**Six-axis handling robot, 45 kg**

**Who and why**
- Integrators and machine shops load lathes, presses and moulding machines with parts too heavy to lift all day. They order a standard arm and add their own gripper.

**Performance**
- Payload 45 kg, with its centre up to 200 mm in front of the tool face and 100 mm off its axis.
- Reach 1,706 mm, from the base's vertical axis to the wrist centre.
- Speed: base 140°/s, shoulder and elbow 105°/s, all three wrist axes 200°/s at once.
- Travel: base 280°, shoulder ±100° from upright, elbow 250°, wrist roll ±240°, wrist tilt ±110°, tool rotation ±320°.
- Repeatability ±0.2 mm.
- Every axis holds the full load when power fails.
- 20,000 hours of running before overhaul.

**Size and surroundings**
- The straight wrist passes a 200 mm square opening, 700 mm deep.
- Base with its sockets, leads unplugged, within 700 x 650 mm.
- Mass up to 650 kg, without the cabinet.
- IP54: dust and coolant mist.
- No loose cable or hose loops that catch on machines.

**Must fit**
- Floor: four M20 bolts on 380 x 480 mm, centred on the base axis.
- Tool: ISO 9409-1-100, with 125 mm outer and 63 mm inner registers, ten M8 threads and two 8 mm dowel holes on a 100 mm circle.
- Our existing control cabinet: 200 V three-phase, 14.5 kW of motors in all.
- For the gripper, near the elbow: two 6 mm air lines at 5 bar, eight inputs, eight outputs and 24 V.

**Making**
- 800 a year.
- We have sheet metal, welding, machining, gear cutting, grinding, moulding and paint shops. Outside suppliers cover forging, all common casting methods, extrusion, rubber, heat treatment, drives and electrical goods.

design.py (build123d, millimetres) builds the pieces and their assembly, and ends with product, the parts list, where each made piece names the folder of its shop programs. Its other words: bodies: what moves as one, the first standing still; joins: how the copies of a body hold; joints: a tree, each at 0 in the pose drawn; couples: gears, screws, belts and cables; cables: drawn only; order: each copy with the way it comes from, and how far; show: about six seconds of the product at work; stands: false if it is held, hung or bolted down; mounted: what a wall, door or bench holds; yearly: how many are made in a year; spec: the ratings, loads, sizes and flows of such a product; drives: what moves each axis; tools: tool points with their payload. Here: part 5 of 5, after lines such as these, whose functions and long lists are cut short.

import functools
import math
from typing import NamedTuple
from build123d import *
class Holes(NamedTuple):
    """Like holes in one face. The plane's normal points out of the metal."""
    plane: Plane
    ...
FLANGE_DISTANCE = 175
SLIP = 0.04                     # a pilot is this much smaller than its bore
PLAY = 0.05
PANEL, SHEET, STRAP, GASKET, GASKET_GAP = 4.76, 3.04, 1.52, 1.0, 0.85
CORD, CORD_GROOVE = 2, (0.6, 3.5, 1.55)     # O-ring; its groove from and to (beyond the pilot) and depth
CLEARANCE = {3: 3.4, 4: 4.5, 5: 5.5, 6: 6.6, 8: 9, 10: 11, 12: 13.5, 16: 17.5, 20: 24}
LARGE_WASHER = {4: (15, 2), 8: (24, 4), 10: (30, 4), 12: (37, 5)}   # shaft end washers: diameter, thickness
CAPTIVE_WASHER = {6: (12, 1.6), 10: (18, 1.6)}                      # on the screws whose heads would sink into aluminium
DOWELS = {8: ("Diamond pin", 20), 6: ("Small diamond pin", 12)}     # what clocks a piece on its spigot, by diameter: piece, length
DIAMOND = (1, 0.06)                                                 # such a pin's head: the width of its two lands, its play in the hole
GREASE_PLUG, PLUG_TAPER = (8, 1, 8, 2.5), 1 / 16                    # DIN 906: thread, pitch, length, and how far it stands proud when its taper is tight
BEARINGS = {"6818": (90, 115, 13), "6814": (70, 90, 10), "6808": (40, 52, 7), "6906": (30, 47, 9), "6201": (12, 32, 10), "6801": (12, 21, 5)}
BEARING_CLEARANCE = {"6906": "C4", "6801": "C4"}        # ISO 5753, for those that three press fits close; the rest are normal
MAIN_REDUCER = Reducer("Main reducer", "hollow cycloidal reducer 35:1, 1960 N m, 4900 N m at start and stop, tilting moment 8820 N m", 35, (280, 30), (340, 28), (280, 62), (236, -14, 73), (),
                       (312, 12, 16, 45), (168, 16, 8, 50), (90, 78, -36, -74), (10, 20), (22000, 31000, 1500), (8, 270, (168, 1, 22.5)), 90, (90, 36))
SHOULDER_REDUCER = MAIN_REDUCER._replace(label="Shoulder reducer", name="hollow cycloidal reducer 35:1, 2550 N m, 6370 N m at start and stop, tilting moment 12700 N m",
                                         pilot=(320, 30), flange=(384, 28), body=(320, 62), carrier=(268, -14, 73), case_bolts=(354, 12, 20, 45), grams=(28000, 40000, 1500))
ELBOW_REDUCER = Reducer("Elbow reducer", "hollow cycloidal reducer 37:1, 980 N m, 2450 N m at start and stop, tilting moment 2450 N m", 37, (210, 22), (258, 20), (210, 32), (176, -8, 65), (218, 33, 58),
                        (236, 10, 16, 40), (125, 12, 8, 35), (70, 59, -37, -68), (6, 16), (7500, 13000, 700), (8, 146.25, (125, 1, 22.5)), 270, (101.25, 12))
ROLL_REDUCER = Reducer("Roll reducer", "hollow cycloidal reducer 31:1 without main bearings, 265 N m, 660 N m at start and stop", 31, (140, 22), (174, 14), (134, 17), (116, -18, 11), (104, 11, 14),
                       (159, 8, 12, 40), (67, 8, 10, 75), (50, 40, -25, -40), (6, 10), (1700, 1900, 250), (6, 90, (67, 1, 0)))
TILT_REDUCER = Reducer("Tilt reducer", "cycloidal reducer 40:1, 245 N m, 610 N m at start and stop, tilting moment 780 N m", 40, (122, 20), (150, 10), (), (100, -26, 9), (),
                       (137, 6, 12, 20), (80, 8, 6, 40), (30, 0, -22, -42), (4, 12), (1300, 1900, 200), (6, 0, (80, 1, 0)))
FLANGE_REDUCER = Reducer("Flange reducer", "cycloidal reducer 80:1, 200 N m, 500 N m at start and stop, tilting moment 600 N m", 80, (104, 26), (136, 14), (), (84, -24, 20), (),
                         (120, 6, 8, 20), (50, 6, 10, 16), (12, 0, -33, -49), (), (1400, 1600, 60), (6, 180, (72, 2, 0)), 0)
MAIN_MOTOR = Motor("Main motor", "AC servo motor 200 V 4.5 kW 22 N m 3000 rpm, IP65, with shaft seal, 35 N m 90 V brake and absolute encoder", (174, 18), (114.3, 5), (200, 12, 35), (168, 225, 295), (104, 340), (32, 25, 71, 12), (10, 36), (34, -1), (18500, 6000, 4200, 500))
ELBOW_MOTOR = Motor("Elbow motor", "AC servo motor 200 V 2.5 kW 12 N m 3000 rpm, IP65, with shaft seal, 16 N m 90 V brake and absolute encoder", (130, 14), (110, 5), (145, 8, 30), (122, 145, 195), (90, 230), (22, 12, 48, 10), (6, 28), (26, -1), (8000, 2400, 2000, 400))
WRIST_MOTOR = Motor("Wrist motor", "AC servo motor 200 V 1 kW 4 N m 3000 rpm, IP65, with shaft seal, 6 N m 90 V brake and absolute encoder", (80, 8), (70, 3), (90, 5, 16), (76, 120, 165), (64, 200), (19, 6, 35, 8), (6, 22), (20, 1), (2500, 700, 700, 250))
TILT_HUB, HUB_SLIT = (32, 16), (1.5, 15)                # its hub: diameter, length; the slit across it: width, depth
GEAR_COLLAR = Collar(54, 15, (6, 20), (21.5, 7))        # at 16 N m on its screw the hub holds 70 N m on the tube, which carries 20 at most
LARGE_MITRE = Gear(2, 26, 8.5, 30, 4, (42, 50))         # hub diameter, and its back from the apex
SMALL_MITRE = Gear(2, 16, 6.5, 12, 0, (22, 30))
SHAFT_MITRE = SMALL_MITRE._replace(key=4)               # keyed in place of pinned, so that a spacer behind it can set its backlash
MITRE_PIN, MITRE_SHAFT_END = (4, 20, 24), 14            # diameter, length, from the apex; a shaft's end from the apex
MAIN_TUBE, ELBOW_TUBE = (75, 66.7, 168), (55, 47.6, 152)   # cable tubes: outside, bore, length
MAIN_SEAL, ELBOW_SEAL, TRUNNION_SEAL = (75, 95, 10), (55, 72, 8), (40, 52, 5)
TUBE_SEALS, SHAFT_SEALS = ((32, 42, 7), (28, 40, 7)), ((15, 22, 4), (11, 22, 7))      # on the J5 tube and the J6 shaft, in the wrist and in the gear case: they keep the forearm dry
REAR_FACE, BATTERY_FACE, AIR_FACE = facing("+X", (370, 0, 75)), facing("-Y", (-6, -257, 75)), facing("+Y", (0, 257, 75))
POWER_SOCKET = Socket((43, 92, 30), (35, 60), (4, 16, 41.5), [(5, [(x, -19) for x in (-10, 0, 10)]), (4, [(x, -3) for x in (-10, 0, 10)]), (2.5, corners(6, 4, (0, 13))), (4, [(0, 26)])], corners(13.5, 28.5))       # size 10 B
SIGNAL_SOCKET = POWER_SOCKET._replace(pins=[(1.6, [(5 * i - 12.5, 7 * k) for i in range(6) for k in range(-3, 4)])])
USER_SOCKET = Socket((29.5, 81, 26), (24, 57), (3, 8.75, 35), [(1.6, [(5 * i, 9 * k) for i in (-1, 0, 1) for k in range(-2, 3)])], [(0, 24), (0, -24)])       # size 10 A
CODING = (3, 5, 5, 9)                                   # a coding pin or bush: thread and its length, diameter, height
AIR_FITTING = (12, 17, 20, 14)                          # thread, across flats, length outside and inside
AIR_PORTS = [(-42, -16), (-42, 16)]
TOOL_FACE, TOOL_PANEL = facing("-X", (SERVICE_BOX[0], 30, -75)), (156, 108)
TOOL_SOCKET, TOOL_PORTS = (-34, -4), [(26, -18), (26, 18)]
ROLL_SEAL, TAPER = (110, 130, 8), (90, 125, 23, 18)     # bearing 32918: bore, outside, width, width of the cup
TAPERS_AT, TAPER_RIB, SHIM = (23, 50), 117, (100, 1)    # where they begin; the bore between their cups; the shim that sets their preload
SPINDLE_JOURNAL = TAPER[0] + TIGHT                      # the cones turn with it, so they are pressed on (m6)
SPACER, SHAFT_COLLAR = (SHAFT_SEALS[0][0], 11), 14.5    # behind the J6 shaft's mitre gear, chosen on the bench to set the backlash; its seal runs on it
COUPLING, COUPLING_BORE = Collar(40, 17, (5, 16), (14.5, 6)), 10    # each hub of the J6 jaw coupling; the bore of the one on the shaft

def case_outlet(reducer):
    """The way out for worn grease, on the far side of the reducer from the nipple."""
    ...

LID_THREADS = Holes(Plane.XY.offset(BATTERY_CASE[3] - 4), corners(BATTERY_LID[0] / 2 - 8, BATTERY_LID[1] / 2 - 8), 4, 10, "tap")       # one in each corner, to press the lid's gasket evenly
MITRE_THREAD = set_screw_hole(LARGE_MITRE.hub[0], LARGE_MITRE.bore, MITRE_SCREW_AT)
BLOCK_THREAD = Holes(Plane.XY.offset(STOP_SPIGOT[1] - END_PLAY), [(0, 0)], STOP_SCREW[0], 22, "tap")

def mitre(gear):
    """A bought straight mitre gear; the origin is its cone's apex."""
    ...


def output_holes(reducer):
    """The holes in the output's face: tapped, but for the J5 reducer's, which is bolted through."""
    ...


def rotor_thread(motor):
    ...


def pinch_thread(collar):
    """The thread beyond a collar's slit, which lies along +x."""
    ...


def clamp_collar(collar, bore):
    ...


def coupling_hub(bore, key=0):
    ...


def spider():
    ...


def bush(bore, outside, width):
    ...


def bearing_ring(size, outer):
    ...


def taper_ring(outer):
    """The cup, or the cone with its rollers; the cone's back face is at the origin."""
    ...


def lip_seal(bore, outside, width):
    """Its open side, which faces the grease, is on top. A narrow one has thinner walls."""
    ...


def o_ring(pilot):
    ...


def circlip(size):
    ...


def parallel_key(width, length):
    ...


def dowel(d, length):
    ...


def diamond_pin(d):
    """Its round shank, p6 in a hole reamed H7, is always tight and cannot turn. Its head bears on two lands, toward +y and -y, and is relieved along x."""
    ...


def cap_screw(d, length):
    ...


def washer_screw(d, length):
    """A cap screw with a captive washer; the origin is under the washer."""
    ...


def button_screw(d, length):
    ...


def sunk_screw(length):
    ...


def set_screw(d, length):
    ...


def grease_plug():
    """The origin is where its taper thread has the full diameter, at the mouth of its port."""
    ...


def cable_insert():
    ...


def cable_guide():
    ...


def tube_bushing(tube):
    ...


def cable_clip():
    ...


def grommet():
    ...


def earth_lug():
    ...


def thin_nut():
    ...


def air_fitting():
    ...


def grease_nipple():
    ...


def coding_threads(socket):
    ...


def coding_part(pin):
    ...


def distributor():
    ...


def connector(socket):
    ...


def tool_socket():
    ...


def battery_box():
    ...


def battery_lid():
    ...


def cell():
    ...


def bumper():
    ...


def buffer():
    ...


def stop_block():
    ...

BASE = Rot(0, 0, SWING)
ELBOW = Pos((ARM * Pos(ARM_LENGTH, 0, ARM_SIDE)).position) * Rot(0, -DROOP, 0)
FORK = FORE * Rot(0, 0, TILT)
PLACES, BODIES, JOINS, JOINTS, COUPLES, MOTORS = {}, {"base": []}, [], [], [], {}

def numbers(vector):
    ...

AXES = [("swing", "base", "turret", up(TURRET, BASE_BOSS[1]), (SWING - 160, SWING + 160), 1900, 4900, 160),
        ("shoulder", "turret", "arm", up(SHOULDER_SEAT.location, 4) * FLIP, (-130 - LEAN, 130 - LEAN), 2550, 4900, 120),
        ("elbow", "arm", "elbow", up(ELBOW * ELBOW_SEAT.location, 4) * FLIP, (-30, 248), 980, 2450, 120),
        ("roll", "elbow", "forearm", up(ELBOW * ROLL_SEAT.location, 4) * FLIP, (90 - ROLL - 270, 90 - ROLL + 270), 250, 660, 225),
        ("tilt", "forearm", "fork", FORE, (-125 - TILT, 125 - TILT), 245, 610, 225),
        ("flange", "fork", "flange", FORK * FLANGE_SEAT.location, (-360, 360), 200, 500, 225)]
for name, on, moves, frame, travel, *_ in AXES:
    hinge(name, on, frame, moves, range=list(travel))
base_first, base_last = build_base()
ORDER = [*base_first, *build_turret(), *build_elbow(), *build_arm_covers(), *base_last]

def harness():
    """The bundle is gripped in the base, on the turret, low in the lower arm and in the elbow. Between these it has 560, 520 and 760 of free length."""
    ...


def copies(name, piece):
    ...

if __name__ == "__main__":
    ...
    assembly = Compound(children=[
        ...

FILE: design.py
        *copies("Bearing 6818 inner ring", bearing_ring("6818", outer=False)),  # Bearing 6818 inner ring
        *copies("Bearing 6906 outer ring", bearing_ring("6906", outer=True)),  # Bearing 6906 outer ring
        *copies("Bearing 6906 inner ring", bearing_ring("6906", outer=False)),  # Bearing 6906 inner ring
        *copies("Taper cup", taper_ring(outer=True)),  # Taper cup
        *copies("Taper cone", taper_ring(outer=False)),  # Taper cone
        *copies("Air fitting", air_fitting()),  # Air fitting
        *copies("Battery box", battery_box()),  # Battery box
        *copies("Battery lid", battery_lid()),  # Battery lid
        *copies("Buffer", buffer()),  # Buffer
        *copies("Bumper", bumper()),  # Bumper
        *copies("Cable clip", cable_clip()),  # Cable clip
        *copies("Cable guide", cable_guide()),  # Cable guide
        *copies("Cable insert", cable_insert()),  # Cable insert
        *copies("Cell", cell()),  # Cell
        *copies("Circlip 21", circlip(21)),  # Circlip 21
        *copies("Circlip 47", circlip(47)),  # Circlip 47
        *copies("Circlip 50", circlip(50)),  # Circlip 50
        *copies("Connector", connector(POWER_SOCKET)),  # Connector
        *copies("Signal connector", connector(SIGNAL_SOCKET)),  # Signal connector
        *copies("User connector", connector(USER_SOCKET)),  # User connector
        *copies("Coding pin", coding_part(pin=True)),  # Coding pin
        *copies("Coding bush", coding_part(pin=False)),  # Coding bush
        *copies("Distributor", distributor()),  # Distributor
        *copies("Coupling", coupling_hub(COUPLING_BORE)),  # Coupling
        *copies("Motor hub", coupling_hub(WRIST_MOTOR.shaft[0], WRIST_MOTOR.key[0])),  # Motor hub
        *copies("Spider", spider()),  # Spider
        *copies("Gear collar", clamp_collar(GEAR_COLLAR, TILT_HUB[0])),  # Gear collar
        *copies("Cross pin", dowel(*MITRE_PIN[:2])),  # Cross pin
        *copies("Dowel", dowel(8, DOWELS[8][1])),  # Dowel
        *copies("Diamond pin", diamond_pin(8)),  # Diamond pin
        *copies("Small diamond pin", diamond_pin(6)),  # Small diamond pin
        *copies("Earth lug", earth_lug()),  # Earth lug
        *copies("Fitting nut", thin_nut()),  # Fitting nut
        *copies("Grease nipple", grease_nipple()),  # Grease nipple
        *copies("Grease plug", grease_plug()),  # Grease plug
        *copies("Grommet", grommet()),  # Grommet
        *copies("Large mitre gear", mitre(LARGE_MITRE)),  # Large mitre gear
        *copies("Lip seal 11", lip_seal(*SHAFT_SEALS[1])),  # Lip seal 11
        *copies("Lip seal 15", lip_seal(*SHAFT_SEALS[0])),  # Lip seal 15
        *copies("Lip seal 28", lip_seal(*TUBE_SEALS[1])),  # Lip seal 28
        *copies("Lip seal 32", lip_seal(*TUBE_SEALS[0])),  # Lip seal 32
        *copies("Lip seal 40", lip_seal(*TRUNNION_SEAL)),  # Lip seal 40
        *copies("Lip seal 55", lip_seal(*ELBOW_SEAL)),  # Lip seal 55
        *copies("Lip seal 75", lip_seal(*MAIN_SEAL)),  # Lip seal 75
        *copies("Lip seal 110", lip_seal(*ROLL_SEAL)),  # Lip seal 110
        *copies("Main bushing", tube_bushing(MAIN_TUBE)),  # Main bushing
        *copies("Elbow bushing", tube_bushing(ELBOW_TUBE)),  # Elbow bushing
        *copies("Small mitre gear", mitre(SMALL_MITRE)),  # Small mitre gear
        *copies("Shaft mitre gear", mitre(SHAFT_MITRE)),  # Shaft mitre gear
        *copies("Spacer", bush(SHAFT_MITRE.bore + SLIP, *SPACER)),  # Spacer
        *copies("Shim", bush(SPINDLE_JOURNAL + 4 * PLAY, *SHIM)),  # Shim
        *copies("Stop block", stop_block()),  # Stop block
        *copies("Tool socket", tool_socket()),  # Tool socket
        *copies("O-ring 38.5", o_ring(36.5)),  # O-ring 38.5
        *copies("O-ring 48", o_ring(46)),  # O-ring 48
        *copies("O-ring 64", o_ring(62)),  # O-ring 64
        *copies("O-ring 65", o_ring(63)),  # O-ring 65
        *copies("O-ring 66.5", o_ring(64.5)),  # O-ring 66.5
        *copies("O-ring 72", o_ring(70)),  # O-ring 72
        *copies("O-ring 80", o_ring(78)),  # O-ring 80
        *copies("O-ring 92", o_ring(90)),  # O-ring 92
        *copies("O-ring 106", o_ring(104)),  # O-ring 106
        *copies("O-ring 112", o_ring(110)),  # O-ring 112
        *copies("O-ring 116.3", o_ring(114.3)),  # O-ring 116.3
        *copies("O-ring 124", o_ring(122)),  # O-ring 124
        *copies("O-ring 136", o_ring(134)),  # O-ring 136
        *copies("O-ring 142", o_ring(140)),  # O-ring 142
        *copies("O-ring 212", o_ring(210)),  # O-ring 212
        *copies("O-ring 282", o_ring(280)),  # O-ring 282
        *copies("O-ring 322", o_ring(320)),  # O-ring 322
        *copies("Key 4x12", parallel_key(4, 12)),  # Key 4x12
        *copies("Key 6x10", parallel_key(6, 10)),  # Key 6x10
        *copies("Key 6x16", parallel_key(6, 16)),  # Key 6x16
        *copies("Key 6x22", parallel_key(6, 22)),  # Key 6x22
        *copies("Key 6x28", parallel_key(6, 28)),  # Key 6x28
        *copies("Key 10x20", parallel_key(10, 20)),  # Key 10x20
        *copies("Key 10x36", parallel_key(10, 36)),  # Key 10x36
        *copies("Washer M4", bush(CLEARANCE[4], *LARGE_WASHER[4])),  # Washer M4
        *copies("Washer M8", bush(CLEARANCE[8] - 0.5, *LARGE_WASHER[8])),  # Washer M8
        *copies("Washer M10", bush(CLEARANCE[10] - 0.5, *LARGE_WASHER[10])),  # Washer M10
        *copies("Washer M12", bush(CLEARANCE[12] - 0.5, *LARGE_WASHER[12])),  # Washer M12
        *copies("Button screw M5x12", button_screw(5, 12)),  # Button screw M5x12
        *copies("Button screw M6x8", button_screw(6, 8)),  # Button screw M6x8
        *copies("Button screw M6x12", button_screw(6, 12)),  # Button screw M6x12
        *copies("Cap screw M3x8", cap_screw(3, 8)),  # Cap screw M3x8
        *copies("Cap screw M4x8", cap_screw(4, 8)),  # Cap screw M4x8
        *copies("Cap screw M4x12", cap_screw(4, 12)),  # Cap screw M4x12
        *copies("Cap screw M5x16", cap_screw(5, 16)),  # Cap screw M5x16
        *copies("Cap screw M5x70", cap_screw(5, 70)),  # Cap screw M5x70
        *copies("Cap screw M6x12", cap_screw(6, 12)),  # Cap screw M6x12
        *copies("Cap screw M6x16", cap_screw(6, 16)),  # Cap screw M6x16
        *copies("Cap screw M6x20", cap_screw(6, 20)),  # Cap screw M6x20
        *copies("Cap screw M8x16", cap_screw(8, 16)),  # Cap screw M8x16
        *copies("Cap screw M8x30", cap_screw(8, 30)),  # Cap screw M8x30
        *copies("Cap screw M8x40", cap_screw(8, 40)),  # Cap screw M8x40
        *copies("Cap screw M8x75", cap_screw(8, 75)),  # Cap screw M8x75
        *copies("Cap screw M10x12", cap_screw(10, 12)),  # Cap screw M10x12
        *copies("Cap screw M10x20", cap_screw(10, 20)),  # Cap screw M10x20
        *copies("Cap screw M10x40", cap_screw(10, 40)),  # Cap screw M10x40
        *copies("Cap screw M10x50", cap_screw(10, 50)),  # Cap screw M10x50
        *copies("Cap screw M12x25", cap_screw(12, 25)),  # Cap screw M12x25
        *copies("Cap screw M12x35", cap_screw(12, 35)),  # Cap screw M12x35
        *copies("Cap screw M12x45", cap_screw(12, 45)),  # Cap screw M12x45
        *copies("Cap screw M16x45", cap_screw(16, 45)),  # Cap screw M16x45
        *copies("Cap screw M16x50", cap_screw(16, 50)),  # Cap screw M16x50
        *copies("Washer screw M6x20", washer_screw(6, 20)),  # Washer screw M6x20
        *copies("Washer screw M10x45", washer_screw(10, 45)),  # Washer screw M10x45
        *copies("Countersunk screw M4x12", sunk_screw(12)),  # Countersunk screw M4x12
        *copies("Set screw M5x6", set_screw(5, 6)),  # Set screw M5x6
    ])


def made(material, finish, *names):
    return {name: {"folder": name.lower().replace(" ", "_"), "material": material, "finish": finish} for name in names}


def bought(name, material, finish, **more):
    return {"bought": name, "material": material, "finish": finish, **more}


def threads(holes, male=False):
    return [{"male": male, "d": holes.d, "pitch": holes.pitch, "from": numbers(holes.plane.from_local_coords((x, y, 0))), "to": numbers(holes.plane.from_local_coords((x, y, -holes.depth)))} for x, y in holes.spots]


def stud(d, length, pitch=0):
    return threads(Holes(Plane.XY, [(0, 0)], d, length, fine=pitch), True)


def units():
    pieces = {}
    for reducer, case, output in ((MAIN_REDUCER, YELLOW, "steel"), (SHOULDER_REDUCER, BLACK, "steel"), (ELBOW_REDUCER, YELLOW, BLACK), (ROLL_REDUCER, YELLOW, "steel"), (TILT_REDUCER, "steel", "steel"), (FLANGE_REDUCER, YELLOW, "steel")):
        for part, finish, grams in zip(("case", "output", "input"), (case, output, "steel"), reducer.grams):
            pieces[f"{reducer.label} {part}"] = bought(reducer.name, "alloy steel 42CrMo4", finish, grams=grams)
        if reducer is not TILT_REDUCER:
            pieces[f"{reducer.label} output"]["threads"] = threads(output_holes(reducer)[0])
        if reducer.outlet:
            pieces[f"{reducer.label} case"]["threads"] = threads(case_outlet(reducer))
    for motor in (MAIN_MOTOR, ELBOW_MOTOR, WRIST_MOTOR):
        for part, material, finish, grams in zip(("stator", "rotor", "brake", "encoder"), ("steel C45",) * 3 + ("PA6-GF30",), ("#3c3d42 paint", "steel", "#4a4b52 paint", "#b5231d plastic"), motor.grams):
            pieces[f"{motor.label} {part}"] = bought(motor.name, material, finish, grams=grams)
        pieces[f"{motor.label} rotor"]["threads"] = threads(rotor_thread(motor))
    return pieces

def standard_parts():
    """Screws, washers, keys, O-rings and bearings, by the sizes in their names. All screws are set with threadlocker, which also seals those in through holes.
    The battery box and its lid are of ABS, which threadlocker cracks: their screws go in dry, and the lid's are drawn only hand-tight.
    Cap screws are class 12.9; in or on aluminium they are tightened as class 8.8 (M6 10 N m, M8 25 N m, M10 49 N m)."""
    pieces = {}
    for name in PLACES:
        kind, *rest = name.split()
        if kind == "Washer" and rest[0] == "screw":
            d, length = map(int, rest[1][1:].split("x"))
            washer, seat = CAPTIVE_WASHER[d]
            pieces[name] = bought(f"socket cap screw {rest[1]}, class 12.9, with captive hardened washer {washer} x {seat}", "alloy steel 42CrMo4", BLACK, threads=stud(d, length - seat))
        elif rest[:1] == ["screw"]:
            pieces[name] = {"bought": {"Cap": "ISO4762", "Button": "ISO7380", "Countersunk": "ISO10642", "Set": "ISO4026"}[kind] + " " + rest[1], "finish": BLACK}
        elif kind == "Washer":
            pieces[name] = bought(f"hardened shaft end washer for {rest[0]}", "steel C45", BLACK)
        elif kind == "Key":
            pieces[name] = bought(f"parallel key DIN 6885 A {rest[0]}", "steel C45", "steel")
        elif kind == "O-ring":
            pieces[name] = {"bought": f"ORING {rest[0]}x{CORD}", "material": "rubber NBR"}
        elif kind == "Bearing":
            pieces[name] = bought("ball bearing {}-2RS {}, {} x {} x {}".format(rest[0], BEARING_CLEARANCE.get(rest[0], "CN"), *BEARINGS[rest[0]]), "bearing steel 100Cr6", "steel")
    return pieces


def mouth(frame, face, spot):
    return numbers((frame * face.location * Pos(*spot, PANEL + AIR_FITTING[2] - 2)).position)


YELLOW, GREY, BLACK = "#f5c518 paint", "#58585c paint", "blackened steel"
PAYLOAD, TOOL_POINT = 45, numbers((FORK * Pos(-FLANGE_DISTANCE, 0, 0)).position)

product = {
    "name": "Six-axis handling robot, 45 kg payload, 1706 mm reach",
    "yearly": 800,
    "pieces": {
        **made("cast iron", GREY, "Base"),
        **made("ductile iron", YELLOW, "Turret", "Lower arm", "Wrist housing"),
        **made("aluminium A356", YELLOW, "Elbow casing", "Elbow cover", "Gear case", "Forearm", "Wrist fork"),
        **made("alloy steel 42CrMo4", "steel", "Centre gear", "Elbow gear", "Roll gear", "Tilt gear", "Cross gear", "Swing pinion", "Shoulder pinion", "Elbow pinion", "Roll pinion", "Tilt pinion"),
        **made("steel C45", "steel", "Main tube", "Elbow tube", "Cartridge"),
        **made("alloy steel 42CrMo4", "steel", "Tilt shaft", "Flange shaft"),
        **made("steel C45", YELLOW, "Roll housing", "Roll spindle"),
        **made("aluminium 6061-T6", "aluminium", "Neck sleeve", "Motor spacer"),
        **made("steel C45", BLACK, "Tool flange"),
        **made("structural steel S355", YELLOW, "Stop bracket"),
        **made("steel DC01", YELLOW, "Lower cover", "Upper cover", "Gear cover", "Tilt cover", "Tool panel"),
        **made("steel DC01", GREY, "Rear panel", "Air panel"),
        **made("steel DC01", "zinc steel", "Cable clamp", "Harness plate"),
        **made("rubber NBR", "black rubber", "Elbow gasket", "Wrist gasket", "Tilt gasket", "Stop pad"),
        **units(),
        **standard_parts(),
        "Large mitre gear": bought("hardened mitre gear, module 2, 26 teeth, bore 30 with keyway and tapped hub", "case-hardening steel 16MnCr5", "steel", threads=threads(MITRE_THREAD)),
        "Small mitre gear": bought("hardened mitre gear, module 2, 16 teeth, bore 12", "case-hardening steel 16MnCr5", "steel"),
        "Shaft mitre gear": bought("hardened mitre gear, module 2, 16 teeth, bore 12 with keyway", "case-hardening steel 16MnCr5", "steel"),
        "Spacer": bought("hardened and ground spacer sleeve 12 x 15 x 11, from a set in steps of 0.05", "bearing steel 100Cr6", "steel"),
        "Shim": bought("shim ring DIN 988 90 x 100 x 1, from a set in steps of 0.02", "steel C45", "steel"),
        **{name: bought("tapered roller bearing 32918, 90 x 125 x 23, 97 kN dynamic, 160 kN static", "bearing steel 100Cr6", "steel") for name in ("Taper cup", "Taper cone")},
        "Coupling": bought("clamping hub of a backlash-free jaw coupling, size 19, bore 10, 25 N m", "aluminium 7075-T6", "aluminium", threads=threads(pinch_thread(COUPLING))),
        "Motor hub": bought("clamping hub of a backlash-free jaw coupling, size 19, bore 19 with keyway, 30 N m", "aluminium 7075-T6", "aluminium", threads=threads(pinch_thread(COUPLING))),
        "Spider": bought("grease-proof spider of a backlash-free jaw coupling, size 19, 98 Shore A, 17 N m", "TPU", "red plastic"),
        "Gear collar": bought("one-piece clamp collar 32 x 54 x 15", "steel C45", BLACK, threads=threads(pinch_thread(GEAR_COLLAR))),
        "Circlip 21": bought("snap ring for a bore, SB 21", "spring steel", BLACK, flexible=True),
        "Circlip 50": bought("snap ring for a shaft, SW 50", "spring steel", BLACK, flexible=True),
        "Circlip 47": bought("snap ring for a bore, SB 47", "spring steel", BLACK, flexible=True),
        "Main bushing": bought("push-in insulating bushing with bell mouth, for a 66.7 mm bore", "PA6", "black plastic"),
        "Elbow bushing": bought("push-in insulating bushing with bell mouth, for a 47.6 mm bore", "PA6", "black plastic"),
        **{f"Lip seal {size[0]}": bought("radial shaft seal {} x {} x {}".format(*size), "rubber NBR", "black rubber") for size in (ROLL_SEAL, MAIN_SEAL, ELBOW_SEAL, TRUNNION_SEAL, *TUBE_SEALS, *SHAFT_SEALS)},
        "Grease plug": bought("hex socket plug with taper thread, DIN 906 M8x1, coated with sealant", "steel C45", YELLOW, threads=stud(GREASE_PLUG[0], GREASE_PLUG[2] - GREASE_PLUG[3], GREASE_PLUG[1])),
        "Cable insert": bought("slit rubber clamp insert 46 x 46 x 20, for a 29 mm bundle", "rubber NBR", "black rubber"),
        "Cable guide": bought("split sliding insert 46 x 46 x 20 with a 36 mm bore", "PA6", "black plastic"),
        "Cable clip": bought("rubber-lined P-clip DIN 3016, 20 mm, for M6", "steel DC01", "zinc steel"),
        "Grommet": bought("slit rubber grommet for a 47 mm hole and a 29 mm bundle", "rubber NBR", "black rubber"),
        "Earth lug": bought("serrated ring terminal M6, 4 mm2", "copper", "tin"),
        "Cross pin": {"bought": "ISO2338 4x20"},
        "Dowel": {"bought": f"ISO2338 8x{DOWELS[8][1]}"},
        **{piece: bought(f"hardened and ground diamond locating pin {d} x {length}, shank p6, head {d - DIAMOND[1]:g} h6", "bearing steel 100Cr6", "steel") for d, (piece, length) in DOWELS.items()},
        "Fitting nut": {"bought": "ISO4035 M12x1"},
        "Air fitting": bought("bulkhead push-in fitting for 6 mm hose, M12x1", "brass C360", "nickel", threads=stud(AIR_FITTING[0], AIR_FITTING[3], 1)),
        "Grease nipple": bought("grease nipple DIN 71412 M6", "free-cutting steel 11SMnPb30", "zinc steel", threads=stud(6, 5)),
        "Connector": bought("heavy-duty connector 10 B, IP65 with gasket and sealed back shell, 500 V, 3 x 70 A, 3 x 40 A, 4 x 16 A and earth", "aluminium A380", "#3c3d42 paint", grams=260, threads=threads(coding_threads(POWER_SOCKET))),
        "Signal connector": bought("heavy-duty connector 10 B, IP65 with gasket and sealed back shell, 42 poles 10 A", "aluminium A380", "#3c3d42 paint", grams=240, threads=threads(coding_threads(SIGNAL_SOCKET))),
        "User connector": bought("heavy-duty connector 10 A, IP65 with gasket and sealed back shell, 15 poles 10 A", "aluminium A380", "#3c3d42 paint", grams=130, threads=threads(coding_threads(USER_SOCKET))),
        **{f"Coding {kind}": bought(f"coding {kind} M3 for a heavy-duty connector", "free-cutting steel 11SMnPb30", "zinc steel", threads=stud(*CODING[:2])) for kind in ("pin", "bush")},
        "Distributor": bought("potted two-pole distributor block, IP65, one sealed keyed inlet bridged to six moulded leads, 30 V 2 A", "PA6 V0", "grey plastic", grams=30),
        "Tool socket": bought("round 18-pin socket with square flange, IP65 with gasket and sealed back shell, 24 V 3 A", "aluminium A380", "#4d4f3c paint", grams=60),
        "Battery box": bought("panel battery box for four LR14 cells, IP65, with moulded lead and sealed plug", "ABS", "black plastic", threads=threads(LID_THREADS)),
        "Battery lid": bought("lid of the panel battery box, with gasket and contact springs", "ABS", "black plastic"),
        "Cell": bought("alkaline cell LR14 1.5 V", "steel DC01", "#202020 paint", grams=68),
        "Bumper": bought("rubber buffer 46 x 30 with M8 stud", "rubber NR", "#3a3a3c rubber", threads=stud(8, 10)),
        "Buffer": bought("rubber buffer 45 x 24 on a hardened steel core with a 24 mm spigot, for M10", "rubber NR", "black rubber"),
        "Stop block": bought("rubber stop block 46 x 44 x 28 on a hardened steel core with a 30 mm spigot, tapped M12", "rubber NR", "black rubber", threads=threads(BLOCK_THREAD)),
    },
    "bodies": BODIES,
    "joins": JOINS,
    "joints": JOINTS,
    # The wrist is coupled. Against the elbow, the J5 drive tube turns by J4 and 39 x J5, and the J6 shaft by J4, J5 and 80 x J6; the controller corrects this.
    "couples": COUPLES,
    "drives": [{"joint": name, "by": MOTORS[name][3], "rated": rated, "peak": peak, "speed": speed, "brake": True, **({"with": {"tilt": "roll", "flange": "tilt"}[name]} if name in ("tilt", "flange") else {})}
               for name, _, _, _, _, rated, peak, speed in AXES],
    "tools": [{"on": "Tool flange-1", "at": TOOL_POINT, "payload_kg": PAYLOAD}],
    # The controller is a cabinet of its own; its cables end at the connectors on the base.
    # 200 V three-phase from the six-axis amplifier, with a 90 V 0.6 A brake pair in each motor's cable. Each power connector takes two motors,
    # the first on its three 70 A contacts and the second on its three 40 A contacts, their brakes on its four 16 A contacts, and earth:
    #   connector 1: J1 (22 A, 60 A peak, 4 mm2, 12 across) and J3 (12 A, 35 A peak, 2.5 mm2, 10 across);
    #   connector 2: J2 (as J1) and J4 (5 A, 15 A peak, 1 mm2, 8 across);
    #   connector 3: J5 and J6 (as J4).
    # Fuses and overload trips are the cabinet's. Each motor's cable has an earth core, which earths turret and elbow; base and lower arm have a lead and stud each.
    # Coding pins and bushes give each of the six connectors a key of its own, so that no lead goes on another's socket.
    # 5 V 0.3 A, a serial pair and a screen for each of the six encoders (7 across): 30 poles of the signal connector.
    # 6 V from the four cells in the battery box keeps the counts, also with the cabinet unplugged: a pair (5 across) feeds the distributor inside the rear panel, and from there
    #   a pair for each encoder (3 across) is crimped to the back-up pair of that encoder's cable inside the signal connector's back shell. No pole of the connector carries it.
    # The tool socket's 18 cores (8 across): eight inputs on poles 1 to 8 of the first user connector; eight outputs and 24 V 2 A on poles 1 to 10 of the second, by a short lead (6 across).
    # Air at 5 bar: two 6 mm hoses from the air panel to the tool panel.
    # The stop buttons on cabinet and pendant open the amplifier's contactor and the brake outputs.
    "cables": harness(),
    # The harness is drawn through tubes, inserts and clips before their screws are tightened, and is no step of its own
    # Each gear room is then filled with grease at its nipple or inlet plug, with its outlet plug out; at J1 and J2 the turret's vent stays open until grease comes.
    # Each axis is brought to its zero marks, by a 4 mm pin at J1 to J3 and by eye at J4 to J6, and its encoder's count is stored.
    "order": ORDER,
    "show": [{"move": {"swing": 40, "shoulder": -65, "elbow": 30, "roll": 36, "tilt": -10, "flange": 90}, "seconds": 1.6},
             {"move": {"swing": 40, "shoulder": -25, "elbow": 25, "roll": 36, "tilt": 30, "flange": 90}, "seconds": 0.9},
             {"move": {"swing": -85, "shoulder": -60, "elbow": 45, "roll": -60, "tilt": -100, "flange": -120}, "seconds": 1.9},
             {"move": {"swing": 0, "shoulder": 0, "elbow": 0, "roll": 0, "tilt": 0, "flange": 0}, "seconds": 1.6}],
    "stands": False,
    "mounted": ["Base-1"],
    "spec": {"grams": 565000, "volts": 200, "watts": 14500, "ip": 54, "mates": [["Tool flange-1", "PCD 100"]],
             "loads": [{"on": "Tool flange-1", "newtons": round(9.81 * PAYLOAD), "way": [0, 0, -1], "at": TOOL_POINT}],
             "flows": [{"of": "air", "bar": 5, "bore": 4, "in": mouth(BASE, AIR_FACE, inlet), "out": mouth(ELBOW, TOOL_FACE, outlet)} for inlet, outlet in zip(AIR_PORTS, TOOL_PORTS)]},
}
